Small factories that assemble electronics, test parts or tend little presses want to automate single benches. They have no room for a large robot, and loose cables catch on their fixtures. We are a robot maker that sells to these users and to machine builders. We need a compact six-axis industrial arm that bolts to a table and works two shifts a day.

The arm runs from our existing controller, a separate cabinet on two cables. It must hold its pose when power is cut, and know its position when power returns. Users need nine signal wires and four air lines of 4 mm at the forearm, with nothing hanging outside. If control fails, the three main axes must be stopped mechanically, at full speed and load. A technician must be able to change quick-wearing drive parts on site.

Our works turns, mills, grinds and assembles. Regular suppliers offer every usual kind of casting, forging, moulding, sheet work, extrusion, heat treatment and coating, besides electronics and drive parts.

| Target or limit | Value |
|---|---|
| Volume | 1,500 a year |
| Reach, base axis to wrist centre | 600 mm |
| Payload | 4 kg, centre of mass within 40 mm of the tool face's centre |
| Speed of every axis | at least 450°/s |
| Repeatability | ±0.03 mm |
| Swing about the base | at least 300° |
| Mass without outer cables | at most 30 kg |
| Base on the table, sockets included | at most 200 x 320 mm |
| Supply | 200 V, six motors, 1,100 W in all |
| Room | indoors, 5 to 40 °C |
| Table fixing | four M8 bolts on a 150 mm square |
| Tool face | four M4 threads on a 31.5 mm circle, 12 mm centring bore, 5 mm pin hole |
| Works cost without controller | at most €7,000 |

# The design

**What 4 kg at full stretch asks**

I place the shoulder axis 100 mm ahead of the base axis and make upper arm and forearm 250 mm each, which gives the 600 mm. The tool face lies 65 mm beyond the wrist centre, so the load can hang 605 mm from the shoulder axis: 4 x 9.81 x 0.605 = 24 N m. With 4.8, 2.6, 2.4 and 1.0 kg estimated for upper arm, elbow, forearm and wrist, the links add about 27 N m. J2 must therefore hold about 51 N m, J3 about 20, and J5 about 4.4.

Repeatability picks the gears. A planetary gearhead with 3 arcminutes of backlash would let the load move 0.5 mm at 605 mm. I take strain wave gears, which have practically none.

The 1,100 W go where the torque is: 400 W each at J1 and J2, 150 W at J3, and 50 W at each wrist axis. At 6,000 rpm, 450°/s allows a total ratio of 80. At J1 that is a 30:48 belt and a 50:1 gear. At J2 a 50:1 set of the same size, rated about 51 N m, would have no margin, so I use an 80:1 set rated 82 N m behind a 1:1 belt. The motor gives 1.27 x 80 x 0.79 = 80 N m there. The price is a gear input that turns at 6,000 rpm. J3 gives 0.48 x 70 x 0.79 = 27 N m, and J5 gives 0.16 x 63.75 x 0.7 = 7.1 N m, just over the 7 that its gear is rated for.

**Motors beside the joints, cables through them**

A motor in line with J2 would be simplest. With plate, brake and encoder it is 104.5 mm long, and would push one side of the shoulder out to about 175 mm from the middle. Beside the joint, with a belt, both sides end at 98.5 mm. The belts also leave the centre of J1 and J4 free for the harness. The J1 motor stands 61 mm behind its axis, partly in the rear box, which keeps the base short.

At J6 the choice is forced. A 50 W motor with encoder, plate and brake is 70 mm long, and wrist centre to tool face is only 65. The J5 and J6 motors lie in the forearm, one above the other with 1 mm between their frames. One belt drives J5. The other drives a shaft on the J5 axis, and a mitre pair turns the motion into J6. Bending the wrist therefore also turns J6, which the controller must correct.

An outside cable loop would be cheaper, but the users rule it out. One harness rises through J1 in a sleeve with a 25 mm bore, passes J2 and J3 through hollow stubs on the right, away from the belts, and goes through J4 in a 17.5 mm sleeve. Nine lines pass there and fill 96 of 240 mm². J1 and J4 get hollow gear units. J2 and J3 get bare cup-type gear sets, built into cartridges that enter from the left. At J2 the crossed roller bearing and the far ball bearing stand 85 mm apart, so the upper arm is held at both sides.

**Small forces that would spoil the gears**

A strain wave gear pulls its wave generator inward. At J2's peak of 178 N m that is about 2 x 178 / 0.0635 x 0.07 x tan 20° = 143 N. Shims locate the input shafts of J1 to J3, and circlips hold the wave generators at every joint but J5, where there is no room. There a shoulder takes the driving thrust, and a tighter fit takes the thrust of braking.

Eight M8 screws on a 42 mm circle fix J2's output. At 25 N m each clamps with 15.6 kN, and friction holds 8 x 15.6 x 0.15 x 21 = 393 N m, 2.2 times the peak. Bare heads would press the cast aluminium with over 200 MPa. A hard steel washer ring keeps this below 90.

Warm castings loosen their steel bearings. A 72 mm ring pressed in 0.03 mm tight loses about 72 x 35 x 0.00001 = 0.025 mm at 55 °C, which leaves 0.005 mm. The ring's own tolerance of 0.013 mm can use that up, so retaining compound backs it, and the bore's limits have yet to be worked out.

**Shapes for 1,500 arms**

The links are A356 gravity die castings with sand cores. Milling the upper arm from solid would start with a 19 kg block. Pressure die casting needs dearer dies, and its metal pressure would break the sand cores. The cost limit settles it. The dies ask for about 1.1° of draft, bosses near the walls, and heavy places cored out. Milling is kept to seats, joint faces and holes.

The covers are moulded in ABS and painted. The shoulder cover fits both sides, and so does the upper arm cover, which saves two moulds. Shafts, stubs, caps and bearing carriers are turned from C45 and ground where bearings sit. Pulleys are turned from 6061. Motor plates and panels are laser-cut steel, so a change needs no tool. Motors, brakes, gears, bearings and belts are bought, with only three motor sizes. The J4 bearings have non-contact seals, because I estimate that contact seals would take 40% of that 50 W motor's torque.

**When an axis runs away**

Under the shoulder a 12 mm hardened dowel meets a padded steel block just past ±170°. Peak torque presses it with 127 / 0.076 = 1.7 kN, which the clamped block holds. At full speed and reach I estimate 110 J in arm and load, and 20 J in rotor and gear input. The block then slips at 10 to 16 kN for up to 10 mm, and absorbs 100 to 160 J. J2 lands on pairs of urethane buffers, and J3's dowels on padded faces of a rib. The wrist has software limits only.

**Putting it together and opening it again**

Motors, plates, brakes and pulleys are built on the bench, and so are the J2 and J3 cartridges. The shoulder goes onto the base with its gear, then upper arm, elbow, forearm and wrist follow. The harness is threaded next, and the covers close last. Motor plates slide in slots to tension the belts.

Four belts come off under their covers. J1's needs the arm lifted from the table, because the base opens below; two dowels bring it back to its place. J1 and J4 also need lines unplugged, since their belts ring the harness. The brakes sit on the motors, so J2 or J3 would let the arm fall as its belt comes off. The arm must be propped first: a yellow label on the cover over each of these two belts says so, and before release the manual has to say so too. A battery keeps the encoders' turn counts, and its cell comes out with a small lid at the rear.

**Against the brief**

- Volume: castings, moulds and laser work suit 1,500 a year.
- Reach: met, 600 mm.
- Payload: static torque is met by calculation at J2 (51 of 80 N m), J3 (20 of 27), J4 and J5 (4.4 of 7 each) and J6 (1.6 of 5.5). The torque of a working cycle, with its accelerations, is still to be worked out; seal drag and heating are to be tested.
- Speed: the ratios give 450°/s at J1 and J2, and more elsewhere. J2 misses it: catalogues allow its gear about 5,600 rpm in grease, or 5,600 x 6 / 80 = 420°/s, and the supplier has yet to confirm 6,000 for short moves. Before release J2 needs a larger gear of lower ratio behind a reducing belt like J1's, and larger hubs on shoulder and upper arm to hold it.
- Repeatability: to be tested.
- Swing: met, 340°.
- Mass: 27 kg as drawn; to be checked again with the larger J2 gear and hubs.
- Base: met, 180 x 273 mm with sockets.
- Supply: met, 200 V and 1,100 W.
- Controller: two sockets take its two cables; that its drivers suit these motors and encoders has to be confirmed.
- Temperature: to be tested; the fits assume castings no warmer than 55 °C.
- Table fixing and tool face: met, with four 9 mm holes for M8 on a 150 mm square, and four M4 threads on a 31.5 mm circle, a 12 mm bore and a 5 mm pin hole.
- User lines: met, nine wires and four tubes, all inside.
- Holding and position: six spring-applied brakes and absolute encoders provide them. J2's brake holds 1.3 x 80 = 104 N m against 51, J3's 0.5 x 70 = 35 against 20, and the wrist's at least 0.5 x 50 = 25 against 4.4.
- Mechanical stops: not met at J1 and J2, not shown at J3, and all three to be tested. With low friction the J1 block absorbs at least 30 J too little before its screws reach the slot ends. Before release it needs a longer slip, which takes the 130 J even against the motor: at least 130 / (10 - 1.7) = 15.7 mm. Block and ring have to be laid out anew for it, since the two slots would run into each other under the lug, and screws set a little wider would cut into the ring's own. At J2 arm and load alone bring about 64 J, and the buffers have 2 mm to squeeze: a mean 32 kN. They must become thicker, with more room to give. J3's pads need the same sum, and its dowels' sockets, which a crash may dent, need steel bushes.
- Quick-wearing drive parts changed on site: met for the belts, though J1's is slow.
- Two-shift duty: harness and gear life are to be tested.
- Cost: not costed; all parts and work have to be priced against the €7,000. Gravity castings, shared cover moulds, laser-cut plates and three motor sizes serve it.

The model still has the 80:1 gear, 1:1 belt, smaller hubs and thin buffers at J2, the short slip at the J1 stop and J3's sockets without bushes.

design.py (build123d, millimetres) builds the pieces and their assembly, and ends with product, the parts list, where each made piece names the folder of its shop programs. Its other words: bodies: what moves as one, the first standing still; joins: how the copies of a body hold; joints: a tree, each at 0 in the pose drawn; couples: gears, screws, belts and cables; cables: drawn only; order: each copy with the way it comes from, and how far; show: about six seconds of the product at work; stands: false if it is held, hung or bolted down; mounted: what a wall, door or bench holds; yearly: how many are made in a year; spec: the ratings, loads, sizes and flows of such a product; drives: what moves each axis; tools: tool points with their payload; unit: two parts of one bought reducer or screw. Part 1 of 5:

FILE: design.py
"""Compact six-axis arm, 600 mm reach. Each link is built in a frame of its own: x forward, y left, z up."""

import functools
import math
from types import SimpleNamespace as Sizes

from build123d import *


J2_AT = (100, 320)
UPPER_ARM, FOREARM, FLANGE = 250, 250, 65
POSE = dict(J1=-58, J2=29, J3=-24, J4=0, J5=-31, J6=0)
RANGE = dict(J1=(-170, 170), J2=(-160, 65), J3=(-51, 225), J4=(-200, 200), J5=(-135, 135), J6=(-360, 360))

# ---- Standard sizes
PITCH = {2.5: 0.45, 3: 0.5, 4: 0.7, 5: 0.8, 6: 1, 8: 1.25, 10: 1.5}
TAP_DRILL = {2.5: 2.05, 3: 2.5, 4: 3.3, 5: 4.2, 6: 5, 8: 6.8, 10: 8.5}
CLEAR = {2.5: 2.9, 3: 3.4, 4: 4.5, 5: 5.5, 6: 6.6, 8: 9}
HEAD = {2.5: 4.5, 3: 5.5, 4: 7, 5: 8.5, 6: 10, 8: 13, 10: 16}
KEY = {8: (3, 1.8, 1.4), 14: (5, 3, 2.3)}  # JIS B 1301, as on servo motors; by shaft: width and height, depth in the shaft, depth in the hub
BEARING = {"683": (3, 7, 3), "685": (5, 11, 5), "688": (8, 16, 5), "6800": (10, 19, 5), "6900": (10, 22, 6), "6902": (15, 28, 7),
           "6805": (25, 37, 7), "6807": (35, 47, 7), "6808": (40, 52, 7), "6811": (55, 72, 9)}
# Disc spring that preloads a bearing's outer ring at J4: outside, bore, thickness, height when free, height as fitted
DISC_SPRING = {"6805": (36.6, 20.4, 0.5, 1.3, 0.9)}
# At J1 to J3 a shim behind the outer ring takes the wave generator's thrust, and is chosen for 0.02 to 0.06 of end play: bore, outside, thickness
THRUST_SHIM = {"688": (13, 15.8, 0.3), "6900": (18, 21.8, 0.3), "6807": (43, 46.8, 1)}
BEARING_SUNK = 0.3  # at J2 and J3, so that the output's face stays clear of that ring
# A circlip to DIN 471 holds a wave generator on its shoulder, against the thrust that draws it into the flexspline.
# By shaft: groove, thickness, height of the back and of the lugs, and the pliers' holes
CIRCLIP = {8: (7.6, 0.8, 1.5, 3.2, 1.2), 10: (9.6, 1, 1.8, 3.3, 1.5), 14: (13.4, 1, 2.1, 3.5, 1.7),
           27: (25.6, 1.2, 3.1, 4.6, 2), 37: (35, 1.75, 4.1, 5.7, 2.5)}
CIRCLIP_PLAY, CIRCLIP_LAND = 0.1, 3  # in its groove; a solid shaft's seat runs on so far past the wave generator
DRAFT = math.tan(math.radians(1.1))
WALL, THICK_WALL = 5.5, 7  # of the castings
LEAD = 0.5  # lead-in chamfer of seats and pilots
FIT, FREE_FIT = 0.03, 0.1  # play of a pilot that centres, and of one that only guides; taken off the shaft
TIGHT, CAM_TIGHT = 0.008, 0.02  # interference of a ground steel seat at a bearing, and in a wave generator; only one ring of a bearing is pressed
J5_CAM_TIGHT = 0.028  # r6 in H7: at J5 a shoulder takes the driving thrust, and this fit the thrust of braking
CAST_TIGHT, CAST_BEARINGS = 0.03, ("6808", "6811")  # of an outer ring in a fine-bored casting; it outlasts 55 C, and closes these C3 bearings by 0.02
SLIDE, FLOAT = 0.01, 1  # play of a bearing ring that is free to slide, and the room at each of its sides
JOURNAL_PLAY = 0.02  # of a pulley or a mitre gear on its shaft
REAM, DOWEL_TIGHT = 0.2, 0.01  # what a reamer takes; interference in the piece that keeps a dowel
STOP_PIN, STOP_TIGHT, PULL_THREAD = 12, 0.03, (6, 12)  # the stops' hardened dowels, their interference, and the thread that draws them
LOW_SCREW = (6, 20, 4)  # DIN 7984: size, length, and height of the head
WASHER = {3: (7, 0.5), 4: (9, 0.8), 8: (16, 1.6)}  # ISO 7089: outside and thickness
MARK, MARK_DEEP = 2, 1.5  # origin marks: two face each other across each joint when it is at zero
SLEEVE_TIGHT, SLEEVE_SEAT = 0.06, 6  # of a cable sleeve, whose seat ends so far behind its bearing

# ---- Drives. A motor's face lies at z = 0 with its shaft up
LARGE = Sizes(frame=60, corner=79, pilot=50, circle=70, screw=4, angles=(45, 135, 225, 315), flange=6, shaft=14, plate=4, lead=20,
              brake=64, brake_high=14.5, brake_circle=57, brake_screw=3, teeth_at=20, teeth=9.5, encoder=(52, 22),
              ears=((-17, 38), (-17, -38), (38, 0)))
SMALL = Sizes(frame=40, corner=53, pilot=30, circle=46, screw=3, angles=(45, 225), flange=5, shaft=8, plate=3, lead=-28,
              brake=41, brake_high=12, brake_circle=35.5, brake_screw=2.5, teeth_at=16.5, teeth=6.5, encoder=(36, 17),
              ears=((-27, 0), (27, 0)))
LONG = Sizes(**{**vars(SMALL), "lead": 28, "angles": (135, 315)})  # the 150 W motor has its plugs and screws at the other corners
MOTOR_SIZE = {400: LARGE, 150: LONG, 50: SMALL}
MOTOR_LONG = {400: 64, 150: 74, 50: 38}  # by watts, without the encoder
BRAKE_ANGLES = (0, 120, 240)
BELT_PITCH, BELT_BACK, BELT_TOOTH, CORD_LINE, PULLEY_FLANGE = 3, 1.2, 1.14, 0.38, 1  # 3GT belt
BELT_WIDE, NARROW_TEETH = dict(J1=9, J2=9, J3=6, J4=6, J5=4, J6=4), 4.5
TEETH = dict(J1=(30, 48), J2=(30, 30), J3=(20, 28), J4=(26, 34), J5=(20, 25), J6=(20, 20))  # motor, driven
CENTRES = dict(J1=60.9, J2=117, J3=159, J4=49.4, J5=110.2, J6=109.5)  # for belts of 240, 324, 390, 189, 288 and 279
REDUCTION = dict(J1=-50, J2=-80, J3=-50, J4=-50, J5=51, J6=-50)  # at J5 the cup stands still, and the circular spline turns

# Hollow hat-type reducers: z = 0 is the output face, and the body lies below it.
HAT_25 = Sizes(outer=110, outer_high=19, outer_circle=102, outer_screws=8, inner=85, high=34, inner_circle=77, inner_angles=range(0, 360, 45),
               screw=4, flex=62, cam=37, bearing="6807", journal=34, hollow=29)
HAT_17 = Sizes(outer=80, outer_high=16, outer_circle=74, outer_screws=8, inner=60, high=26.5, inner_circle=54, inner_angles=(0, 45, 135, 180, 225, 315),
               screw=3, flex=42, cam=27, bearing="6805", journal=24, hollow=21)
HAT_CAM = (2, 11)  # the wave generator's faces, from the circular spline's back
J4_BEARINGS = "6805 2RZ"  # their seals don't touch: contact seals of this size would take 40% of the J4 motor's torque
# Cup-type gear sets in their catalogue sizes: z = 0 is the circular spline's outer face, and the cup's boss lies at -thick - cup.
SET_25 = Sizes(outer=85, thick=10, circle=75, holes=12, screw=4, spigot=67, flex=62, cup=24, cam=14,
               boss=40, boss_thick=3, boss_bore=20, boss_circle=30, boss_screws=8, boss_screw=6)
SET_20 = Sizes(outer=70, thick=7.5, circle=62, holes=12, screw=3, spigot=54, flex=50, cup=21.5, cam=10,
               boss=32, boss_thick=3, boss_bore=16, boss_circle=24, boss_screws=8, boss_screw=5)
SET_14 = Sizes(outer=50, thick=6, circle=44, holes=8, screw=3, spigot=38, flex=35, cup=17.5, cam=8,
               boss=23, boss_thick=2.5, boss_bore=11, boss_circle=17, boss_screws=6, boss_screw=4)
SET_PILOT = 2  # length of the spigots that centre a gear set
# At J2 and J3 a cap, a gear set, a spacer and a crossed roller bearing are screwed into one cartridge.
# z = 0 is the underside of the cap's flange, the input is above it and the output face lies at -long.
CUP_25 = Sizes(gears=SET_25, flange=104, flats=88, thick=6, circle=95, angles=(18, 54), screw=5, rollers=16.5, passage=16,
               output=58, output_circle=42, output_screws=8, output_screw=8, web=10, washer=(26, 58, 4),
               inner="6900", outer="6902", outer_at=3.5, journal=14, teeth_at=13.5)
CUP_20 = Sizes(gears=SET_20, flange=86, flats=72, thick=5, circle=78, angles=(30, 54), screw=4, rollers=14.5, passage=12,
               output=46, output_circle=32, output_screws=8, output_screw=6, web=7, washer=(21, 43, 2),
               inner="688", outer="6800", outer_at=3, journal=8, teeth_at=9.5)
for cup in (CUP_25, CUP_20):
    cup.long = cup.gears.thick + cup.gears.cup + cup.rollers - SET_PILOT
WEB_PAD, WASHER_PLAY = 1.5, 0.5  # on the back of the link's web a cast pad is milled out for the hard washer ring of the output screws
# The hollow stubs that carry the far bearings of J2 and J3
STUB = dict(J2=Sizes(flange=92, circle=84, screw=4, pilot=76, bore=38, bearing="6811"),
            J3=Sizes(flange=74, circle=67, screw=3, pilot=60, bore=33, bearing="6808"))
STUB_FLANGE, STUB_SCREWS = 4, 8
MITRE = Sizes(module=0.8, teeth=20, face=3.5, hub=12, bore=6, back=16)

# ---- Base
FOOT, FOOT_HIGH, FOOT_CORNER, FOOT_EDGE, FOOT_SEAT, FOOT_HOLES = 180, 18, 15, 2.5, 15, 150
FOOT_DOWEL, FOOT_DOWELS = 8, ((79, 55), (79, -55))
SEAT_FROM, SEAT_R = 66, 40  # of the milled corners of the foot
COLUMN, COLUMN_TOP, COLUMN_WALL, COLUMN_FLANGE = 160, 168, 8, 10
PAD_Y, PAD_HALF, PAD_Z, PAD_HOLES, PAD_HOLE_Z = 77, 46, (144, 164), (-37.5, 0, 37.5), 153
BOX_END, BOX_HALF, BOX_EAVES, BOX_RIDGE = -158, 65, 117, (50, 166)  # rear box
BOX_TOP = ((-76, 166), (BOX_END, 151))
PANEL, SHEET, THIN_SHEET = 3, 2, 1.5  # a panel is thick enough to be tapped
BOTTOM_RECESS, BOTTOM_SCREWS = 4.5, ((57, 57), (57, -57), (-54, 64), (-54, -64), (-117, 30), (-117, -30))
PLATE_SCREWS = ((58, 10), (-58, 10), (43, 142), (-43, 142))
RING_TOP, COLLAR, COLLAR_TOP, RING_PILOT, RING_BORE, RING_BOTTOM, RING_CIRCLE = 186, 126, 196, 128, 118, 140, 137
J1_FACE, J1_TEETH = 186, 122  # heights of the reducer's output face and of the belt
J1_MOTOR = (-CENTRES["J1"], 0, J1_TEETH - LARGE.teeth_at)
RING_DOWEL, RING_DOWEL_AT, RING_DOWEL_DEEP = 5, (71, 0), 6.5
# J1 stop: a dowel under the shoulder meets the padded lug of a steel block 0.3 degrees past each end of the range. The block is clamped
# through slots: it stands the drive's 1.7 kN, and in a crash it slips at 10 to 16 kN, so that its stroke takes 100 to 160 J
DOG = Sizes(radius=76, angle=45, long=40, sunk=29, seat=199.5, boss=24)
BLOCK = Sizes(long=76, high=17.5, thick=12, flat=68, lug=9.5, top=197, root=1.5, bevel=6, screws=36, screw=8, slot=8.5, stroke=10, pad=2)

# ---- Shoulder
HUB_R, LOBE, WAIST_R, LOBE_ANGLE = 58, ((92, 50.5), (CENTRES["J2"], 50)), 45, 217.5  # lobe: (distance from J2, radius)
CHEEK_IN, CHEEK_OUT, CHEEK_FLOOR, COVER_HIGH = 62, 85, 68.5, 13.5
SHOULDER_BOTTOM, SHOULDER_HALF, SHOULDER_FRONT, SHOULDER_BACK, SHOULDER_TOP = 198, 65, 67, -78, 301
SEAM = ((-10, SHOULDER_TOP), (SHOULDER_BACK, 247))  # of the top cover
SPIGOT, SPIGOT_BOTTOM = 116, J1_FACE - 2
J2_SEAT = 70
MARK_Y, RIB_TIP = 64.5, 72.5
CORNER_BOSS, CORNER_BOSS_AT, CORNER_BOSS_TOP = 20, (57.5, 62), 232  # on the turret's front left corner, outside the dog
# J2 stops: the upper arm's trunk meets a pair of buffers half a degree past each end of the range, and has three more to squeeze them
BUFFER, BUFFER_HIGH, BUFFER_STUD, BUFFER_Y, BUFFER_PAST, BUFFER_LEVER = 25, 8, 6, 34, 0.5, (38, 46)
BEAM_CLEAR = 2  # under all four buffers a beam runs from side wall to side wall, and fills the turret to so near the J2 motor
SHOULDER_SCREWS = ((0, 50.5), (0, -50.5), (122, 43), (122, -43))  # along and across the cheek
SHOULDER_HOLES = ((-48, 209), (-48, 250))  # for the user's cable clips
COVER_WALL, COVER_SEAT = 2.5, 3
INSIDE_R = 2  # of the upright corners inside the covers; the others take about half a wall, as more would sink

# ---- Upper arm
ARM_HALF, ARM_R, ARM_WAIST, ARM_BOTTOM, ARM_KNEE = 60.5, 48.5, 46, 62, 90
FORK_Y, CROTCH, CROTCH_R = (-66, 70), 125, 36
# The scoops lie along the forearm at J3 = -54.5 and 230, where they clear its covers at every turn of J4
SCOOP, SCOOP_TILT, SCOOP_FOOT = (48, 65), (35.5, 40), (67, 88)  # half axes of the ellipse; tilt and foot in front and behind
TRUNK_SLOPE, TRUNK_TOP, TRUNK_EDGE = 6.3, (ARM_R, 104), 1.5  # the trunk tapers to a crease at ARM_BOTTOM, and runs on into the cheeks
ARM_SCREWS = ((42, UPPER_ARM), (-42, UPPER_ARM), (42, 129), (-42, 129))
RIB = Sizes(half=6, face=57.5, top=42.5, plate=(20, 70))  # that the J3 stops meet; its top and the end of the plate behind it lie so far from J3
RIB_PAD = Sizes(long=20, wide=9, thick=5, at=(62.5, 53))  # urethane on each flank: its middle in y, and from J3
ARM_DOT = 228  # blind hole in the left cheek's front
J3_SEAT = (-72, 77)  # right and left
J3_MOTOR_X = -6  # behind the middle, to clear the front scoop
J3_MOTOR = (J3_MOTOR_X, J3_SEAT[1] + CUP_20.teeth_at - SMALL.teeth_at, UPPER_ARM - round(math.sqrt(CENTRES["J3"] ** 2 - J3_MOTOR_X ** 2), 1))

# ---- Elbow
ELBOW_FRONT, ELBOW_BACK, HEAD_END, ELBOW_TOP, ELBOW_BOTTOM, ELBOW_HALF = 61, -56, -89, 59, -77, 56
ELBOW_BOSS, ELBOW_BOSS_Y, ELBOW_EDGE = 80, (-65, 69), 2.5
HEAD_SCREWS = ((41, 39), (-41, 39), (33, -67), (-33, -67))
CHIN_SCREWS = ((-44, 27), (-44, -27), (12, 27), (12, -27))
J3_STOPS, J3_STOP_R = (26.5, -20.5), 55  # angles above the forearm's axis; the dowels meet the rib's pads at 225.5 and -51.5
STOP_SEAT, STOP_LONG, STOP_SUNK = 55, 26, 14  # each dowel stands in a bored socket, and reaches right across the pad
LAMP_AT, ELBOW_PLUG = (-33, -15), (30, 39)
PLUG_SEAT = 45  # of the screw that blanks a spare M8 thread
J4_FACE, J4_WEB = 64.5, (-31, -23)
J4_MOTOR = (J4_WEB[0], 0, -CENTRES["J4"])
J4_SEAL, J4_TUBE, J4_TUBE_FLANGE = (28, 35, 4), (30, 34), 2  # lip seal and guard round the J4 input shaft
SEAL_LAND, SEAL_RAMP = 8.5, 2  # the lip runs on a hardened, plunge-ground land, and is led onto it by a ramp

# ---- Forearm and wrist
ROOT, ROOT_CORNER, FORE_HIGH, FORE_HALF, TAPER_FROM, TIP_R = 62.5, 5.5, 46, 43, 172, 30.5
GAP_HALF, GAP_END, J5_SEAT = 30.2, 180, 35.2
HUMP_R, HUMP_FACE, HUMP_FOOT, STEP_X = 60, 98, 38, 113
USER_TILT = 25  # the user plate leans back from its foot, so that a hooded plug and the tubes pass over the step
FORE_SCREWS = ((277.5, 0), (238, 27.5), (238, -27.5), (172, 41), (172, -41), (69, 0))
THIN_HIGH, BULGE_HIGH, BULGE_FROM = 5, 12, 178  # forearm cover
MOTOR_Z = 20.5  # of the J5 motor; the J6 motor lies as far below
WRIST_R, WRIST_HALF, NOSE, NOSE_FROM, NOSE_TO, NECK_HALF = 30, 29.5, 59, 30.5, 58, 22
CROSS_SEAT, CROSS_WALL, CROSS_CIRCLE, CROSS_PILOT, CROSS_RECESS = -22.5, 10, 34, 28, 41
J5_SPLINE, J6_SPLINE, J6_FACE, PINION_BEARING, PINION_WAY = 10.5, 33, 58.5, 26.5, 18  # seats in the wrist
FORK = Sizes(flange=54, square=43, flat=23, thick=3, circle=48, screw=3, pilot=42, dowel=3)  # the flanges in the forearm's fork
J5_ANGLES = (45, 90, 135, 225, 270, 315)  # six of eight holes
WRIST_TEETH = J5_SEAT + FORK.thick + 0.5
CUP_TUBE, CUP_COLLAR, HUB_WALL, HUB_CIRCLE = 37.5, 43, 3.5, 21  # of the steel pieces round the wrist's cups
BORE_RING, END_SHIM = (48, 54, 1), 0.3  # spiral ring between the J6 bearings; shims are chosen at assembly
# The J6 pair is preloaded back to back. The hub shim is chosen thinner than the spiral ring by the pair's end play and 0.02 more;
# the flange shim is chosen to hold the tool flange NIP off the hub's face, so that its screws clamp the inner rings
HUB_SHIM, FLANGE_SHIM, NIP = 0.9, 0.2, 0.05
TOOL_CIRCLE, TOOL_BORE = 31.5, 12  # the tool face has the bolt circle of ISO 9409-1-31.5

# ---- Rear connector plate, with (y, z) of what it carries
SUB_PLATE, SUB_PLATE_AT = 90, (14, 57)
POWER_AT, SIGNAL_AT, RELEASE_AT, USER_AT = (33, 57), (-5, 57), (-38, 21), (-38, 120)
BASE_AIR = [(-46, 43 + 19 * k) for k in range(4)]
LID, LID_WINDOW, LID_AT, LID_SCREWS = (74, 27), (58, 22), (8, 116), 66
BATTERY_BOARD, BATTERY_HOLES, BATTERY_AT, BATTERY_POST = (56, 40), (48, 32), LID_AT, 25
CELL, CELL_LIFT = (14.5, 50.5), 13  # the cell lies in a clip on the lid, and comes out with it
EARTH_AT = (46, 19)

# ---- Harness mounts
CLIP_REACH, CLIP_LIFT, CLIP_BORE = 12, 8, 12
JUNCTION_HOLES, JUNCTION_EAR_Z = 46, 12
GYRO_BOARD, GYRO_HOLES = (44, 24), 36
BASE_CLIPS = ((-72, -51, 88), (-72, 51, 88))  # for the user lines, and for the trunks
ELBOW_LAY, HARNESS_POST, TIE_LOOP, ANCHOR_LOOP = -37, 20, 16.4, 19.6
ELBOW_POST = (ELBOW_LAY, -9.5)
MOUNT_Y = -76  # of the bosses in the right cheeks
SHOULDER_CLIP, SHOULDER_JUNCTION = (60, 31), (76, -14)
SHOULDER_GYRO = (-46, 0, 210)
ARM_CLIP, ARM_JUNCTION = (-31, 185), (14, 180)
ARM_GYRO = (28, 80, 180)
ELBOW_JUNCTION_Z = 24
BASE_EARTH_X, CHEEK_EARTH, ELBOW_EARTH, FOREARM_EARTH = -124, (-25, -20), (34, 30), (92, -20, -36)  # bosses of the earth tags
# The user plate, with (y, height over its foot) of what it carries
USER_ARCH, USER_HIGH, USER_PLUG_AT = 55.5, 23.3, (0, 9.5)
USER_SCREWS, USER_AIR = ((27.5, 11), (-27.5, 11)), ((20.7, 4.8), (20.7, 12.8), (-20.7, 4.8), (-20.7, 12.8))


# ---- Outlines and features that many pieces share

DOWN = (Align.CENTER, Align.CENTER, Align.MAX)
UP = (Align.CENTER, Align.CENTER, Align.MIN)
CUT, KEEP = Mode.SUBTRACT, Mode.INTERSECT


def polar(radius, angle, about=(0, 0)):
    return about[0] + radius * math.cos(math.radians(angle)), about[1] + radius * math.sin(math.radians(angle))


def bolt_circle(diameter, count, about=(0, 0), start=None):
    """Evenly spaced points; the first lies half a pitch off the x axis, unless start says otherwise."""
    return [polar(diameter / 2, (180 / count if start is None else start) + 360 * k / count, about) for k in range(count)]


def square(about, side):
    return bolt_circle(side * math.sqrt(2), 4, about)


def polygon(*corners):
    """A face through corners (x, y), or (x, y, radius) where they are rounded."""
    area = sum(a[0] * b[1] - a[1] * b[0] for a, b in zip(corners, corners[1:] + corners[:1]))
    corners = corners[::1 if area > 0 else -1]
    points, runs = [Vector(*c[:2]) for c in corners], []
    for corner, before, here, after in zip(corners, points[-1:] + points, points, points[1:] + points[:1]):
        radius, back, on = sum(corner[2:]), (before - here).normalized(), (after - here).normalized()
        half = math.radians(back.get_angle(on)) / 2
        runs.append([here + back * radius / math.tan(half), here + (back + on).normalized() * radius * (1 / math.sin(half) - 1),
                     here + on * radius / math.tan(half)] if radius else [here])
    with BuildLine(mode=Mode.PRIVATE) as rim:
        for run, following in zip(runs, runs[1:] + runs[:1]):
            if len(run) > 1:
                ThreePointArc(*run)
            if (following[0] - run[-1]).length > 1e-6:
                Line(run[-1], following[0])
    return Face(Wire(rim.edges()))


def both_sides(*corners):
    """The corners of the right half of an outline, followed by their mirror images."""
    return [*corners, *[(-c[0], *c[1:]) for c in corners[::-1] if c[0]]]


def above_and_below(*corners):
    return [*corners, *[(c[0], -c[1], *c[2:]) for c in corners[::-1] if c[1]]]


def box(x0, x1, y0, y1, radius=0):
    return polygon((x0, y0, radius), (x1, y0, radius), (x1, y1, radius), (x0, y1, radius))


def disc(diameter, at=(0, 0)):
    return Pos(*at) * Face(Wire.make_circle(diameter / 2))


def slot(a, b, width):
    with BuildSketch() as shape:
        SlotCenterPoint(((a[0] + b[0]) / 2, (a[1] + b[1]) / 2), b, width)
    return shape.face()


def inset(outline, by):
    if not by:
        return outline
    face = Face(outline.outer_wire().offset_2d(-by, Kind.INTERSECTION))
    return face if face.normal_at().Z > 0 else -face


def upright(outline, z0, z1, mode=Mode.ADD):
    """Extrudes an (x, y) outline from z0 to z1."""
    extrude(Plane.XY.offset(z0) * outline, z1 - z0, dir=(0, 0, 1), mode=mode)


def across(outline, y0, y1, mode=Mode.ADD):
    """Extrudes an (x, z) outline from y0 to y1."""
    extrude(Plane.XZ.offset(-y0) * outline, y1 - y0, dir=(0, 1, 0), mode=mode)


def along(outline, x0, x1, mode=Mode.ADD):
    """Extrudes a (y, z) outline from x0 to x1."""
    extrude(Plane.YZ.offset(x0) * outline, x1 - x0, dir=(1, 0, 0), mode=mode)


def tapered(outline, plane, *levels, mode=Mode.ADD):
    """Lofts an outline through levels of (height over the plane, inset)."""
    loft([plane.offset(height) * inset(outline, by) for height, by in levels], ruled=True, mode=mode)


def turned(profile, place=Location(), mode=Mode.ADD):
    """Revolves a half section of (radius, z) corners about the z axis of place."""
    revolve(place * (Plane.XZ * polygon(*profile)), Axis(place), mode=mode)


def facing(at, way, x=None):
    """A place whose z axis looks along way."""
    return Location(Plane(at, x_dir=x or ((0, 1, 0) if abs(way[0]) > 0.9 else (1, 0, 0)), z_dir=way))


def on_x(x, spots, way):
    return [facing((x, y, z), (way, 0, 0)) for y, z in spots]


def on_y(y, spots, way):
    return [facing((x, y, z), (0, way, 0)) for x, z in spots]


def on_z(z, spots, way=1):
    return [facing((x, y, z), (0, 0, way)) for x, y in spots]


def bore(places, *steps, lead=0, above=0):
    """Holes that go down from places in steps of (diameter, depth); lead chamfers the mouth, and above clears the way in."""
    first = steps[0][0] / 2
    profile = [(0, above)] + [(first + 2, above), (first + 2, 0)] * bool(above) + [(first + lead, 0)] + [(first, -lead)] * bool(lead)
    for (diameter, depth), below in zip(steps, steps[1:] + ((0,),)):
        profile += [(diameter / 2, -depth), (below[0] / 2, -depth)]
    with BuildPart() as tool:
        turned(profile)
    with Locations(*places):
        add(tool.part, mode=CUT)


def tapped(places, size, depth, through=False):
    """Tapped holes; a blind one is drilled three pitches deeper than its thread."""
    bore(places, (size, depth), *[] if through else [(TAP_DRILL[size], depth + 3 * PITCH[size])])


def reamed(places, size, depth, through=False):
    """Holes for dowels; a blind one is drilled 1.5 deeper than it is reamed."""
    bore(places, (size, depth), *[] if through else [(round(size - REAM, 1), depth + 1.5)])


def mark(at, way, size=MARK):
    """An origin mark on the skin, which looks along way."""
    bore([facing(at, way) * Pos(0, 0, 1)], (size, MARK_DEEP + 1))


def pin_sockets(places, depth):
    """Flat-bottomed sockets for the stops' dowels, each in a spot face."""
    posts([place * OVER for place in places], STOP_PIN + 2, 3, CUT)
    bore(places, (STOP_PIN - STOP_TIGHT, depth), lead=LEAD)


def posts(places, diameter, length, mode=Mode.ADD):
    """Round bosses that go down from places."""
    with Locations(*places):
        Cylinder(diameter / 2, length, align=DOWN, mode=mode)


# ---- The skin of each link

@functools.cache
def base_skin(stock=0):
    """Foot, column and rear box, drafted to both sides of y = 0; stock is added to the faces that are machined."""
    half, r, lean = FOOT / 2, COLUMN / 2, lambda y: y * DRAFT
    low, top, end = -stock, COLUMN_TOP + stock, BOX_END
    cast = lambda y: lean(y) if stock else 0
    with BuildPart() as skin:
        turned([(0, 5), (r + 5, 5), (r + 5, FOOT_HIGH - 1), (r, FOOT_HIGH - 1, 4.9), (r, top + 3), (0, top + 3)])
        along(polygon(*both_sides((0, top + cast(r + 6)), (r + 6, top), (r + 6, 0), (0, 0))), -r - 6, r + 6, KEEP)
        with BuildPart() as foot:
            upright(polygon(*above_and_below((half + lean(half), 0), (half, half, FOOT_CORNER), (-half, half, FOOT_CORNER),
                                             (-half - lean(half), 0))), low - 3, 25)
            along(polygon(*both_sides((0, low - cast(half)), (half, low), (half, FOOT_HIGH - 1), (0, FOOT_HIGH - 1 + lean(half), 100))),
                  -half - 3, half + 3, KEEP)
            fillet([edge for edge in foot.edges() if edge.bounding_box().min.Z > FOOT_SEAT and edge.center().length > r], FOOT_EDGE)
        with BuildPart() as rear:
            along(polygon(*both_sides((0, low - cast(half)), (half, low), (half, 4), (BOX_HALF, 4), (BOX_HALF, BOX_EAVES, 20),
                                      (BOX_RIDGE[0], BOX_RIDGE[1]), (0, BOX_RIDGE[1]))), end, -40)
            tapered(polygon((end - 9, -9), (-30, -9), (-30, BOX_TOP[0][1]), BOX_TOP[0], (end - 9, BOX_TOP[1][1] - 2)),
                    Plane.XZ, (-BOX_HALF, lean(BOX_HALF)), (0, 0), (BOX_HALF, lean(BOX_HALF)), mode=KEEP)
        for way in (1, -1):  # pads for the user's fixtures
            tapered(box(-PAD_HALF, PAD_HALF, *PAD_Z, 2), Plane.XZ, (way * 60, -lean(20)), (way * (PAD_Y + stock), 0))
    return skin.part


@functools.cache
def cheek_outline():
    """The shoulder's waisted cheek, with J2 at the origin and the motor along x."""
    (near, near_r), (far, far_r) = LOBE
    angle = math.degrees(math.acos((near_r - far_r) / (far - near)))
    hub, lobe = HUB_R + WAIST_R, near_r + WAIST_R
    rise = math.degrees(math.acos((hub ** 2 + near ** 2 - lobe ** 2) / (2 * hub * near)))
    waist = polar(hub, rise)
    fall = math.degrees(math.atan2(waist[1], waist[0] - near))
    rim = [polar(HUB_R, rise), polar(WAIST_R, (rise + fall) / 2 + 180, waist),
           *[polar(near_r, turn, (near, 0)) for turn in (fall, (fall + angle) / 2, angle)], polar(far_r, angle, (far, 0))]
    with BuildLine(mode=Mode.PRIVATE) as line:
        ThreePointArc(rim[0], (-HUB_R, 0), (rim[0][0], -rim[0][1]))
        ThreePointArc((rim[-1][0], -rim[-1][1]), (far + far_r, 0), rim[-1])
        for side in (rim, [(x, -y) for x, y in rim]):
            ThreePointArc(*side[:3])
            ThreePointArc(*side[2:5])
            Line(*side[4:])
    return Face(Wire(line.edges()))


CHEEK = Pos(*J2_AT) * Rot(0, 0, LOBE_ANGLE)  # where the cheek lies in the shoulder's side view
on_cheek = lambda spots: [tuple((CHEEK * Pos(*spot)).position)[:2] for spot in spots]
SEAM_ANGLE = math.degrees(math.atan2(SEAM[0][1] - SEAM[1][1], SEAM[0][0] - SEAM[1][0]))
SEAM_PLACE = Pos(SEAM[1][0], 0, SEAM[1][1]) * Rot(0, -SEAM_ANGLE, 0)


TURRET = ((SHOULDER_FRONT, SHOULDER_BOTTOM, 2), (SHOULDER_FRONT, 250, 20), (46, 277.5, 10), (6.5, SHOULDER_TOP, 8),
          (-20, SHOULDER_TOP, 8), (-58, 286, 8),
          (SHOULDER_BACK, 266, 4), (SHOULDER_BACK, SHOULDER_BOTTOM, 2))


FLANK = ((-58, SHOULDER_HALF), (SHOULDER_BACK - 5, 23))  # that cuts off each rear corner of the turret


def turret_plan():
    return polygon(*above_and_below((SHOULDER_FRONT + 5, SHOULDER_HALF), (*FLANK[0], 8), FLANK[1]))


@functools.cache
def shoulder_skin(stock=0):
    """Both cheeks, the turret up to its seam, and the spigot; drafted to both sides of y = 0."""
    out, lean = CHEEK_OUT + stock, CHEEK_OUT * DRAFT
    with BuildPart() as skin:
        tapered(polygon(*TURRET), Plane.XZ, (-SHOULDER_HALF, SHOULDER_HALF * DRAFT), (0, 0), (SHOULDER_HALF, SHOULDER_HALF * DRAFT))
        upright(turret_plan(), 190, 310, KEEP)
        split(bisect_by=Plane(SEAM_PLACE).offset(stock), keep=Keep.BOTTOM)
        for way in (1, -1):
            tapered(CHEEK * cheek_outline(), Plane.XZ, (way * CHEEK_IN, -(CHEEK_OUT - CHEEK_IN) * DRAFT), (way * out, stock * DRAFT))
        upright(disc(SPIGOT), SPIGOT_BOTTOM - stock, SHOULDER_BOTTOM + 4)
        upright(disc(CORNER_BOSS, CORNER_BOSS_AT), DOG.seat, CORNER_BOSS_TOP)
        with BuildPart():  # rib on the front, which is read against the origin mark of J1
            upright(polygon(*above_and_below((RIB_TIP, 0), (RIB_TIP - 0.1, 5, 3), (SHOULDER_FRONT - 3, 5.5))), 190, 240)
            tapered(polygon((50, SHOULDER_BOTTOM + 0.5), (80, SHOULDER_BOTTOM + 0.5), (80, 222), (50, 240)), Plane.XZ,
                    (-12, 12 * DRAFT), (0, 0), (12, 12 * DRAFT), mode=KEEP)
    return skin.part


def arm_outline():
    """The upper arm's cheek, with J2 at the origin."""
    return polygon(*both_sides((23, ARM_BOTTOM, 22), (ARM_R + 1.5, ARM_KNEE, 28), (ARM_WAIST - 1, 190, 500),
                               (ARM_R, UPPER_ARM - 14, 250), (ARM_R, UPPER_ARM + ARM_R, ARM_R)))


TRUNK_FOOT = polar(HUB_R, TRUNK_SLOPE)
CREASE_X = TRUNK_FOOT[0] - (ARM_BOTTOM - TRUNK_FOOT[1]) * math.tan(math.radians(TRUNK_SLOPE))


def trunk_outline():
    """The upper arm's hub and the trunk that tapers up from it."""
    with BuildSketch() as trunk:
        add([Rot(0, 0, 90) * disc(2 * HUB_R), polygon(*both_sides(TRUNK_FOOT, (CREASE_X, ARM_BOTTOM, 10), TRUNK_TOP))])
    return trunk.face()


@functools.cache
def fork_gap(grown=0):
    """The room between the upper arm's cheeks, and the scoops in front of and behind its crotch."""
    right, left = FORK_Y
    gap = box(right - grown, left + grown, CROTCH - grown, 400, CROTCH_R + grown)
    with BuildPart() as room:
        tapered(gap, Plane.YZ, (-60, -60 * DRAFT), (0, 0), (60, -60 * DRAFT))
        for way, tilt, foot in zip((1, -1), SCOOP_TILT, SCOOP_FOOT):
            with BuildSketch(Rot(0, 0, 90 - 90 * way) * Pos(ARM_R + 1, 0, foot) * Rot(0, -tilt, 0) * Pos(SCOOP[0], 0, -20)):
                Ellipse(SCOOP[0] + grown, SCOOP[1] + grown)
            extrude(amount=200)
    return room.part


@functools.cache
def arm_skin(stock=0):
    """Drafted to front and rear of x = 0."""
    with BuildPart() as skin:
        across(trunk_outline(), -ARM_HALF, ARM_HALF)
        upright(polygon(*both_sides((0, ARM_HALF), (60, ARM_HALF - 60 * DRAFT), (60, 60 * DRAFT - ARM_HALF), (0, -ARM_HALF))), -60, 110, KEEP)
        fillet([edge for edge in skin.edges() if abs(edge.center().Y) > ARM_HALF - 2 and abs(edge.center().X) > 30], TRUNK_EDGE)
        for way in (1, -1):  # a shallow seam marks the crease
            across(disc(3, (way * (CREASE_X + 1.1), ARM_BOTTOM)), -ARM_HALF, ARM_HALF, CUT)
        across(arm_outline(), -CHEEK_OUT - stock, CHEEK_OUT + stock)
        add(fork_gap(), mode=CUT)
        with BuildPart():  # rib that the J3 stops meet
            upright(polygon(*both_sides((0, RIB.face), (RIB.half, RIB.face + 0.2), (RIB.half, FORK_Y[1] + 2), (0, FORK_Y[1] + 2))), CROTCH, UPPER_ARM)
            across(polygon(*both_sides((0, CROTCH + 3), (20, CROTCH + 3), (20, UPPER_ARM - RIB.top - 0.5), (0, UPPER_ARM - RIB.top))), 50, 80, KEEP)
    return skin.part


def elbow_section():
    return polygon(*both_sides((22, ELBOW_TOP, 8), (46, 46, 12), (ELBOW_HALF - 0.5, 22, 30), (ELBOW_HALF, 0),
                               (ELBOW_HALF - 0.5, -24, 20), (52, -38, 8), (43, -49, 8), (42.3, ELBOW_BOTTOM, 5)))


@functools.cache
def elbow_skin(stock=0):
    """Drafted up and down from z = 0."""
    with BuildPart() as skin:
        along(elbow_section(), ELBOW_BACK - stock, ELBOW_FRONT)
        fillet(skin.faces().sort_by(Axis.X)[-1].edges(), ELBOW_EDGE)
        if stock:
            extrude(skin.faces().sort_by(Axis.X)[-1], stock)
        across(polygon((-70, 70), (9, 70), (70, 43), (70, -42), (14, -86), (-70, -86)), -60, 60, KEEP)
        for y in ELBOW_BOSS_Y:
            across(disc(ELBOW_BOSS), math.copysign(40, y), y + math.copysign(stock, y))
    return skin.part


def forearm_outline():
    return polygon(*above_and_below((TAPER_FROM + 2, FORE_HIGH, 12), (215, TIP_R, 140), (FOREARM + TIP_R, TIP_R, TIP_R)),
                   (ROOT, -FORE_HIGH, ROOT_CORNER), (ROOT, HUMP_FOOT), (STEP_X, HUMP_FOOT), (STEP_X + 5, FORE_HIGH))


USER_PLATE_AT = facing((HUMP_FACE, 0, HUMP_FOOT), (1, 0, 0)) * Rot(-USER_TILT, 0, 0)


@functools.cache
def forearm_skin(stock=0):
    """Drafted up and down from z = 0."""
    half, lean = FORE_HALF + stock, 50 * DRAFT
    with BuildPart() as skin:
        across(forearm_outline(), -half, half)
        with BuildPart():  # the hump over the user lines
            turned([(0, ROOT), (FORE_HIGH, ROOT), (HUMP_R - 1, 75, 22), (HUMP_R + 0.3, HUMP_FACE + 2), (0, HUMP_FACE + 2)],
                   facing((0, 0, 0), (1, 0, 0)))
            along(box(-half, half, 20, 70), 50, 110, KEEP)
            split(bisect_by=Plane(USER_PLATE_AT), keep=Keep.BOTTOM)
        gap = polygon(*above_and_below((GAP_END, GAP_HALF, 14), (300, GAP_HALF)))
        tapered(gap, Plane.XY, (-50, -lean), (0, 0), (50, -lean), mode=CUT)
    return skin.part


@functools.cache
def wrist_skin(stock=0):
    with BuildPart() as skin:
        turned([(0, 8), (NOSE / 2 - 1, 8), (NOSE / 2 - 1, NOSE_FROM + 2), (0, NOSE_FROM + 2)], facing((0, 0, 0), (1, 0, 0)))
        across(box(0, 40, -NECK_HALF, NECK_HALF), -40, 40, KEEP)
        turned([(0, NOSE_FROM), (NOSE / 2, NOSE_FROM + NOSE / 2 * DRAFT, 2), (NOSE / 2, NOSE_TO + stock), (0, NOSE_TO + stock)],
               facing((0, 0, 0), (1, 0, 0)))
        across(disc(2 * WRIST_R), -WRIST_HALF - stock, WRIST_HALF + stock)
    return skin.part


# ---- Castings: the skin, less the room that the sand core leaves

def spline_screws(hat):
    return [polar(hat.inner_circle / 2, angle) for angle in hat.inner_angles]


def cap_screws(cup):
    return [(x * u, y * v) for x, y in (polar(cup.circle / 2, angle) for angle in cup.angles) for u in (1, -1) for v in (1, -1)]


def cap_outline(cup, grown=0, corner=0):
    """The flange of an input cap; its flats pass the bosses of the cover's screws."""
    with BuildSketch() as flange:
        Circle(cup.flange / 2 + grown)
        Rectangle(2 * cup.flange, cup.flats + 2 * grown, mode=KEEP)
        if corner:
            fillet(flange.vertices().filter_by(lambda v: abs(v.Y) > 1), corner)
    return flange.face()


cap_seat = lambda cup: cap_outline(cup, 0.8, 10)
set_screws = lambda gears: bolt_circle(gears.circle, gears.holes, start=0)
boss_screws = lambda gears: bolt_circle(gears.boss_circle, gears.boss_screws, start=0)
stub_screws = lambda joint: bolt_circle(STUB[joint].circle, STUB_SCREWS)
ring_of = lambda place, spots, z=0: [place * Pos(x, y, z) for x, y in spots]
cast_seat = lambda bearing: BEARING[bearing][1] - CAST_TIGHT
backed = lambda bearing: BEARING[bearing][2] + (DISC_SPRING | THRUST_SHIM)[bearing][-1]  # width of a bearing with the spring or shim behind it
inner_seat = lambda cup: BEARING_SUNK + backed(cup.inner)  # depth of the blind seat under a cartridge's output


def hollow_seats(place, hat):
    """Seats for the backed bearing of a hollow input shaft, and for the sleeve behind it."""
    _, seat, wide = BEARING[hat.bearing]
    bore([place], (seat + SLIDE, backed(hat.bearing) + 0.5), (seat - 4, wide + SLEEVE_SEAT), lead=LEAD)


def output_seat(cup, y):
    """Pilot, screw holes and the washer ring's seat for a cartridge's output, and the blind seat of its input shaft's inner bearing."""
    posts(on_y(y - cup.web, [(0, 0)], 1), cup.washer[1] + WASHER_PLAY, WEB_PAD + 1, CUT)
    bore(on_y(y + 2, [(0, 0)], 1), (cup.output, 2), lead=LEAD)
    bore(on_y(y, [(0, 0)], 1), (BEARING[cup.inner][1] + SLIDE, inner_seat(cup)), lead=LEAD)
    bore(output_screws(cup, y), (CLEAR[cup.output_screw], cup.web))


def web_pad(cup, y):
    """Leaves the pad for the washer ring's seat in a core."""
    posts(on_y(y - cup.web + 2, [(0, 0)], 1), cup.washer[1] + 6, WEB_PAD + 2, CUT)


def stub_seat(joint, place, wall):
    bore([place], (STUB[joint].pilot, wall + 1), lead=LEAD)
    posts([place * OVER], STUB[joint].flange + 1, 20, CUT)
    tapped(ring_of(place, stub_screws(joint)), STUB[joint].screw, wall, through=True)


def cartridge_seat(cup, place, wall):
    bore([place], (cup.gears.outer, wall + 1), lead=LEAD)
    extrude(place * cap_seat(cup), 20, dir=Plane(place).z_dir, mode=CUT)
    tapped(ring_of(place, cap_screws(cup)), cup.screw, wall, through=True)


def lead_spot(motor):
    """Where the plugs and the brake lead stand beside a motor."""
    return polar(motor.brake / 2 + 9, motor.lead)


def motor_window(motor, play=1.5):
    """The opening that a motor and its plugs pass through, seen from its shaft."""
    half = motor.frame / 2 + play
    plug, way = abs(lead_spot(motor)[1]), math.copysign(1, motor.lead)
    corners = [(-half, -half, 6), (half, -half, 6), (half, plug - 6.5), (half + 9, plug - 6.5, 2), (half + 9, half, 2), (-half, half, 6)]
    return polygon(*[(x, way * y, *radius) for x, y, *radius in corners])


def plate_outline(motor, grown=0):
    half, ear = motor.frame / 2 + 1 + grown, 6 + grown
    if motor is not LARGE:
        tip = motor.ears[1][0] + ear
        return polygon(*both_sides((half, -half, 6 + grown), (half, -ear, 3), (tip, -ear, 3 + grown), (tip, ear, 3 + grown),
                                   (half, ear, 3), (half, half, 6 + grown)))
    (x, y), _, (tail, _) = motor.ears
    return polygon(*above_and_below((tail + ear, ear, 3 + grown), (half + 1, ear + 2, 3), (half + 1, half + 1, 6),
                                    (x + ear + 2, half + 1, 3), (x + ear + 1, y + ear - 1, 3 + grown),
                                    (x - ear - 1, y + ear - 1, 3 + grown), (-half - 1, half - 3, 6)))


def forearm_motor(joint):
    x = FOREARM - round(math.sqrt(CENTRES[joint] ** 2 - MOTOR_Z ** 2), 1)
    return facing((x, WRIST_TEETH - SMALL.teeth_at, MOTOR_Z), (0, 1, 0), (-1, 0, 0))


# Each motor's place in its link, and the places of the screws in its plate
MOTOR_AT = dict(
    J1=facing(J1_MOTOR, (0, 0, 1), (-1, 0, 0)),
    J2=on_y(J2_SEAT + CUP_25.teeth_at - LARGE.teeth_at, on_cheek([(CENTRES["J2"], 0)]), 1)[0] * Rot(0, 0, -LOBE_ANGLE),
    J3=facing(J3_MOTOR, (0, 1, 0)),
    J4=facing(J4_MOTOR, (-1, 0, 0), (0, 1, 0)),
    J5=forearm_motor("J5"),
    J6=Rot(180, 0, 0) * forearm_motor("J6"))
WATTS = dict(J1=400, J2=400, J3=150, J4=50, J5=50, J6=50)
MOTOR = {joint: MOTOR_SIZE[watts] for joint, watts in WATTS.items()}
ears = lambda joint, z=0: [MOTOR_AT[joint] * Pos(x, y, z) for x, y in MOTOR[joint].ears]
OVER = Rot(180, 0, 0)
J1_EARS = [place * OVER for place in ears("J1", LARGE.plate)]  # this plate hangs under its ledges


def through_motor(joint, outline, z0, z1):
    """Cuts an outline that is drawn on a motor's face."""
    extrude(MOTOR_AT[joint] * Pos(0, 0, z0) * outline, z1 - z0, dir=Plane(MOTOR_AT[joint]).z_dir, mode=CUT)


EARTH_THREAD = 6.2


def bottom_outline(grown=0):
    """The base's bottom plate."""
    side, corner = 60.5 + grown, 66 + grown
    return polygon(*above_and_below((80 + grown, 32, 30), (corner, corner, 10), (32, 80 + grown, 30), (-32, 80 + grown, 30),
                                    (-corner, corner, 10), (-76, side, 12), (-123 - grown, side, 10)))


BASE_EARTH_AT = on_x(BASE_EARTH_X, [EARTH_AT], -1)[0]
BASE_CLIPS_AT = [facing(at, (0, 0, -1), (-math.copysign(1, at[1]), 0, 0)) for at in BASE_CLIPS]

@functools.cache
def base_room():
    inner, half, ledge = COLUMN / 2 - COLUMN_WALL, BOX_HALF - THICK_WALL, J1_MOTOR[2] + LARGE.plate
    with BuildPart() as room:
        with BuildPart():
            along(polygon(*both_sides((half, 9, 4), (half, BOX_EAVES - 1, 15), (BOX_RIDGE[0] - 5, BOX_RIDGE[1] - 2))), BOX_END + 9, -40)
            across(polygon((-170, 0), (-30, 0), (-30, COLUMN_TOP - COLUMN_FLANGE), (-90, COLUMN_TOP - COLUMN_FLANGE), (-170, BOX_TOP[1][1] - 8)),
                   -70, 70, KEEP)
        flange = COLUMN_TOP - COLUMN_FLANGE
        turned([(0, -6), (inner, -6), (inner, flange, 1), (RING_PILOT / 2 - 1.5, flange), (RING_PILOT / 2 - 1.5, COLUMN_TOP + 6),
                (0, COLUMN_TOP + 6)])
        posts(on_z(flange, bolt_circle(RING_CIRCLE, 8)), 13, flange + 6)  # flutes for the ring's screws and their driver
        upright(box(-110, -30, 2 - half, half - 2, 6), -6, 20)
        upright(box(BOX_END + 12, -126, 8 - half, half - 8, 5), 4, 12)
        along(polygon(*both_sides((49, 11, 5), (55, 22, 5), (55, BOX_EAVES, 10), (46, 133, 4), (34, 138, 4))), BOX_END - 6, BOX_END + 12)
        for way in (1, -1):
            x, y = J1_EARS[0].position.X, way * abs(J1_EARS[0].position.Y)
            upright(box(x - 8, x + 8, *sorted((y - 6 * way, 80 * way)), 4), ledge - 1, ledge + 13, CUT)
            across(box(-30, 30, PAD_Z[0] - 5, COLUMN_TOP), *sorted((way * (PAD_Y - 7), way * 90)), CUT)
            # cores out the ends of the pad, so that they freeze with the wall
            across(box(5 - PAD_HALF, PAD_HALF - 5, PAD_HOLE_Z - 5, flange, 2), *sorted((way * 55, way * (PAD_Y - 11))))
        x = J1_EARS[2].position.X
        upright(box(x - 6, x + 4.5, -6, 6, 4), ledge - 1, COLUMN_TOP, CUT)
        for x, y, z in BASE_CLIPS:
            upright(box(x - 6, x + 6, *sorted((math.copysign(70, y), y - math.copysign(5, y))), 4), z, z + 13, CUT)
        along(box(EARTH_AT[0] - 6, 70, 0, EARTH_AT[1] + 6, 5), BASE_EARTH_X, BASE_EARTH_X + 11, CUT)
    return room.part


def make_base():
    with BuildPart() as base:
        add(base_skin())
        add(base_room(), mode=CUT)
        for x, y in square((0, 0), 2):
            upright(slot(*[(x * run, y * (SEAT_FROM + SEAT_R)) for run in (FOOT_HOLES / 2, FOOT)], 2 * SEAT_R), FOOT_SEAT, FOOT_HIGH + 2, CUT)
        bore(on_z(0, square((0, 0), FOOT_HOLES), -1), (CLEAR[8], FOOT_SEAT))  # the foot takes four M8 bolts on a 150 square
        reamed(on_z(0, FOOT_DOWELS, -1), FOOT_DOWEL, FOOT_HIGH, through=True)  # and two dowels, so that it goes back where it stood
        upright(bottom_outline(0.5), -1, BOTTOM_RECESS, CUT)
        tapped(on_z(BOTTOM_RECESS, BOTTOM_SCREWS[:4], -1), 4, 8)
        tapped(on_z(BOTTOM_RECESS, BOTTOM_SCREWS[4:], -1), 4, 6, through=True)
        bore(on_z(COLUMN_TOP, [(0, 0)]), (RING_PILOT, COLUMN_FLANGE + 1), lead=LEAD)
        bore(on_z(COLUMN_TOP, bolt_circle(RING_CIRCLE, 8)), (CLEAR[5], COLUMN_FLANGE + 1))
        reamed(on_z(COLUMN_TOP, [RING_DOWEL_AT]), RING_DOWEL, RING_DOWEL_DEEP)
        posts([place * OVER for place in J1_EARS], 18, 2, CUT)
        tapped(J1_EARS, 4, 8)
        tapped(BASE_CLIPS_AT, 3, 7)
        tapped(on_x(BOX_END, PLATE_SCREWS, -1), 4, 8)
        tapped([BASE_EARTH_AT], 4, EARTH_THREAD)
        for way in (1, -1):
            across(box(-90, 90, PAD_Z[0], COLUMN_TOP + 1), *sorted((way * PAD_Y, way * 90)), CUT)
            tapped(on_y(way * PAD_Y, [(x, PAD_HOLE_Z) for x in PAD_HOLES], way), 6, 19, through=True)
    return base.part


TOP_SCREWS = [SEAM_PLACE * Pos(x, y, 0) for x, y in ((71, 55), (71, -55), (11, 0))]
SHOULDER_COVER_SCREWS = {way: on_y(way * CHEEK_OUT, on_cheek(SHOULDER_SCREWS), way) for way in (1, -1)}
SHOULDER_CLIP_AT = on_y(MOUNT_Y, on_cheek([SHOULDER_CLIP]), -1)[0] * Rot(0, 0, LOBE_ANGLE)
SHOULDER_JUNCTION_AT = on_y(MOUNT_Y, on_cheek([SHOULDER_JUNCTION]), -1)[0] * Rot(0, 0, LOBE_ANGLE + 180)
SHOULDER_GYRO_AT = Pos(*SHOULDER_GYRO) * Rot(0, 0, 90)
SHOULDER_EARTH_AT = SHOULDER_JUNCTION_AT * Pos(*CHEEK_EARTH)
junction_feet = lambda place: [place * Pos(0, way * JUNCTION_HOLES / 2, 0) for way in (1, -1)]
gyro_feet = lambda place: [place * Pos(way * GYRO_HOLES / 2, 0, 0) for way in (1, -1)]
DOG_AT = on_z(DOG.seat, [polar(DOG.radius, DOG.angle)], -1)[0]
# Seats of the J2 buffers, which lie square to the trunk's front and back when it meets them
BUFFER_TURNS = [end + way * (TRUNK_SLOPE - BUFFER_PAST) + 90 - 90 * way for way, end in zip((1, -1), RANGE["J2"])]
BUFFER_SEATS = [Pos(J2_AT[0], 0, J2_AT[1]) * Rot(0, -turn, 0) * facing((HUB_R + BUFFER_HIGH, y, way * lever), (-1, 0, 0))
                for way, turn, lever in zip((1, -1), BUFFER_TURNS, BUFFER_LEVER) for y in (BUFFER_Y, -BUFFER_Y)]


@functools.cache
def shoulder_room():
    floor, side = SHOULDER_BOTTOM + 8, CHEEK_IN - 5
    with BuildPart() as room:
        with BuildPart():
            across(inset(polygon(*[c[:2] for c in TURRET]), WALL), -side, side)
            upright(polygon(*above_and_below((SHOULDER_FRONT, side), (-54, side), (SHOULDER_BACK, 23))), floor, 310, KEEP)
            split(bisect_by=Plane(SEAM_PLACE).offset(-8), keep=Keep.BOTTOM)
        extrude(SEAM_PLACE * Pos(0, 0, -10) * polygon(*above_and_below((18, 10, 3), (13, 24, 5), (33, 54, 5),
                (62, 54, 4), (65, 47, 3), (77, 46, 4))), 16)
        turned([(0, J1_FACE - 8), (15, J1_FACE - 8), (15, J1_FACE + 15), (27, J1_FACE + 15, 2), (30, J1_FACE + 6, 2),
                (44, J1_FACE + 6, 3), (46, floor + 1), (0, floor + 1)])
        posts(gyro_feet(SHOULDER_GYRO_AT), 9, 12, CUT)
        posts([DOG_AT], DOG.boss, DOG.sunk + 4, CUT)
        across(CHEEK * box(0, CENTRES["J2"] - LARGE.frame / 2 - BEAM_CLEAR, -60, 60), -CHEEK_IN, CHEEK_IN, CUT)
        posts([place * Pos(0, 0, -2) for place in ears("J2")], 11, 6.5, CUT)
        for way in (1, -1):
            with BuildPart():
                across(CHEEK * inset(cheek_outline(), 4), *sorted((way * CHEEK_FLOOR, way * (CHEEK_OUT + 6))))
                posts(on_y(way * (J2_SEAT + 1), [J2_AT], way), 2 * HUB_R, 10, CUT)
                posts([place * Pos(0, 0, 7) for place in SHOULDER_COVER_SCREWS[way][2:]], 11, 30, CUT)
                posts([place * Pos(0, 0, 7) for place in SHOULDER_COVER_SCREWS[way][:2]], 12, 30, CUT)
                if way < 0:
                    posts([SHOULDER_CLIP_AT, *junction_feet(SHOULDER_JUNCTION_AT)], 9, 13, CUT)
                    posts([SHOULDER_EARTH_AT], 11, 13, CUT)
            across(disc((SET_25.outer if way > 0 else STUB["J2"].pilot) - 3, J2_AT), *sorted((way * (CHEEK_IN - 1), way * (J2_SEAT + 3))))
        extrude(MOTOR_AT["J2"] * Pos(0, 0, -10) * motor_window(LARGE), 15)
        across(CHEEK * box(102, 150, -33, 33, 12), -CHEEK_FLOOR - 1, 1 - side)
    return room.part


def seam_cut():
    return box(-14, 100, -SHOULDER_HALF - 8, SHOULDER_HALF + 8, 11)


def make_shoulder():
    with BuildPart() as shoulder:
        add(shoulder_skin())
        add(shoulder_room(), mode=CUT)
        bore(on_z(SPIGOT_BOTTOM, [(0, 0)], -1), (HAT_25.outer, J1_FACE - SPIGOT_BOTTOM), lead=LEAD)
        hollow_seats(on_z(J1_FACE, [(0, 0)], -1)[0], HAT_25)
        tapped(on_z(J1_FACE, bolt_circle(HAT_25.outer_circle, HAT_25.outer_screws), -1), HAT_25.screw, 9)
        pin_sockets([DOG_AT], DOG.sunk)
        posts([place * OVER for place in BUFFER_SEATS], BUFFER + 1, BUFFER_HIGH, CUT)
        tapped(BUFFER_SEATS, 6, 15, through=True)
        cartridge_seat(CUP_25, J2_PLACE[1], J2_SEAT - CHEEK_IN)
        stub_seat("J2", J2_PLACE[-1], J2_SEAT - CHEEK_IN)
        for way in (1, -1):
            tapped(SHOULDER_COVER_SCREWS[way], 4, 8)
            tapped(on_y(way * SHOULDER_HALF, SHOULDER_HOLES, way), 4, 4)
        mark((J2_AT[0] + HUB_R, MARK_Y, J2_AT[1]), (1, 0, 0), 3)
        through_motor("J2", plate_outline(LARGE, 1.5), 0, 6)
        extrude(SEAM_PLACE * seam_cut(), 3, mode=CUT)
        tapped(ears("J2"), 4, 8.5)
        tapped(TOP_SCREWS, 4, 9, through=True)
        tapped([SHOULDER_CLIP_AT, *junction_feet(SHOULDER_JUNCTION_AT), *gyro_feet(SHOULDER_GYRO_AT)], 3, 7)
        tapped([SHOULDER_EARTH_AT], 4, EARTH_THREAD)
    return shoulder.part


J2_PLACE = {way: on_y(way * J2_SEAT, [J2_AT], way)[0] * Rot(0, 0, -way * LOBE_ANGLE) for way in (1, -1)}
J3_PLACE = {way: on_y(y, [(0, UPPER_ARM)], way)[0] * Rot(0, 0, 90) for way, y in zip((-1, 1), J3_SEAT)}
ARM_COVER_SCREWS = {way: on_y(way * CHEEK_OUT, ARM_SCREWS, way) for way in (1, -1)}
ARM_CLIP_AT = on_y(MOUNT_Y, [ARM_CLIP], -1)[0] * Rot(0, 0, 90)
ARM_JUNCTION_AT = on_y(MOUNT_Y, [ARM_JUNCTION], -1)[0] * Rot(0, 0, 90)
ARM_EARTH_AT = ARM_JUNCTION_AT * Pos(*CHEEK_EARTH)
ARM_GYRO_AT = facing(ARM_GYRO, (0, 1, 0), (0, 0, 1))
J2_OUTPUT, J3_OUTPUT = J2_SEAT - CUP_25.long, J3_SEAT[1] - CUP_20.long
J2_BEARING, J3_BEARING = 1.5 - ARM_HALF, ELBOW_BOSS_Y[0] + 0.5  # outer faces of the far bearings
output_screws = lambda cup, y: on_y(y - cup.web, bolt_circle(cup.output_circle, cup.output_screws), -1)


@functools.cache
def arm_room():
    side, web = ARM_HALF - THICK_WALL - 1, J3_MOTOR[1]
    bearing = BEARING[STUB["J2"].bearing]
    with BuildPart() as room:
        across(inset(arm_outline(), 4), -CHEEK_OUT - 6, CHEEK_OUT + 6)
        with BuildPart():
            across(inset(trunk_outline(), THICK_WALL), -side, side)
            across(box(-60, 60, -60, 56), J2_OUTPUT - CUP_25.web + 1, J2_OUTPUT + 2, CUT)
            web_pad(CUP_25, J2_OUTPUT)
            posts(on_y(J2_BEARING + bearing[2] + 4, [(0, 0)], 1), bearing[1] + 10, 20, CUT)
        add(fork_gap(4.5), mode=CUT)
        with BuildPart(mode=CUT):
            across(box(-60, 60, 50, 165), web - 7, web + 1)
            through_motor("J3", motor_window(LONG, 1), -10, 5)
        across(box(-RIB.plate[0], RIB.plate[0], UPPER_ARM - RIB.plate[1], UPPER_ARM, 8), FORK_Y[1], J3_SEAT[1] + 1, CUT)
        for way, y in zip((-1, 1), J3_SEAT):
            posts(on_y(y + way, [(0, UPPER_ARM)], way), 2 * ARM_R - 1, abs(y - FORK_Y[way > 0]), CUT)
            posts([place * Pos(0, 0, 7) for place in ARM_COVER_SCREWS[way]], 11, 30, CUT)
            across(disc((SET_20.outer if way > 0 else STUB["J3"].pilot) - 3, (0, UPPER_ARM)), *sorted((way * 60, y + 3 * way)))
        posts([ARM_CLIP_AT, *junction_feet(ARM_JUNCTION_AT), *gyro_feet(ARM_GYRO_AT)], 9, 7, CUT)
        posts([ARM_EARTH_AT], 11, 7, CUT)
        across(disc(SET_25.outer + 3), side - 1, ARM_HALF + 6)
        across(disc(bearing[1] - 6), -ARM_HALF - 6, -40)
    return room.part


def make_upper_arm():
    with BuildPart() as arm:
        add(arm_skin())
        add(arm_room(), mode=CUT)
        bearing = BEARING[STUB["J2"].bearing]
        output_seat(CUP_25, J2_OUTPUT)
        bore(on_y(J2_BEARING, [(0, 0)], -1), (cast_seat(STUB["J2"].bearing), bearing[2]), lead=LEAD, above=3)
        cartridge_seat(CUP_20, J3_PLACE[1], J3_SEAT[1] - FORK_Y[1])
        stub_seat("J3", J3_PLACE[-1], FORK_Y[0] - J3_SEAT[0] + 1)
        mark((HUB_R, ARM_HALF - 4, 0), (1, 0, 0))
        for z in (UPPER_ARM, ARM_DOT):
            mark((ARM_R, FORK_Y[1] + 5, z), (1, 0, 0))
        for way in (1, -1):
            tapped(ARM_COVER_SCREWS[way], 4, 8)
            tapped(on_x(ARM_R + 0.7, [(way * 75, 106)], 1), 4, 6, through=True)  # for the user's cable clips
        through_motor("J3", plate_outline(LONG, 0.8), 0, 3)
        tapped(ears("J3"), 4, 7, through=True)
        tapped([ARM_CLIP_AT, *junction_feet(ARM_JUNCTION_AT), *gyro_feet(ARM_GYRO_AT)], 3, 6)
        tapped([ARM_EARTH_AT], 4, EARTH_THREAD)
    return arm.part


ELBOW_JUNCTION_AT = Pos(J4_WEB[0] - 13, 0, ELBOW_JUNCTION_Z) * Rot(0, 0, 180)
ELBOW_JUNCTION_SCREWS = on_x(J4_WEB[0], [(way * JUNCTION_HOLES / 2, ELBOW_JUNCTION_Z + JUNCTION_EAR_Z) for way in (1, -1)], -1)
ELBOW_EARTH_AT = on_x(J4_WEB[0] - 1, [ELBOW_EARTH], -1)[0]
STOP_SEATS = on_y(STOP_SEAT, [polar(J3_STOP_R, angle) for angle in J3_STOPS], 1)
J4_BACK = J4_FACE - HAT_17.high
J4_SCREWS = [(y, -x) for x, y in spline_screws(HAT_17)]
J4_BEARING = J4_WEB[1] + 1  # front face of the rear bearing
J4_SEAT = J4_BACK - J4_TUBE_FLANGE
ELBOW_POST_AT = on_x(J4_WEB[0] - 1, [ELBOW_POST], -1)[0]
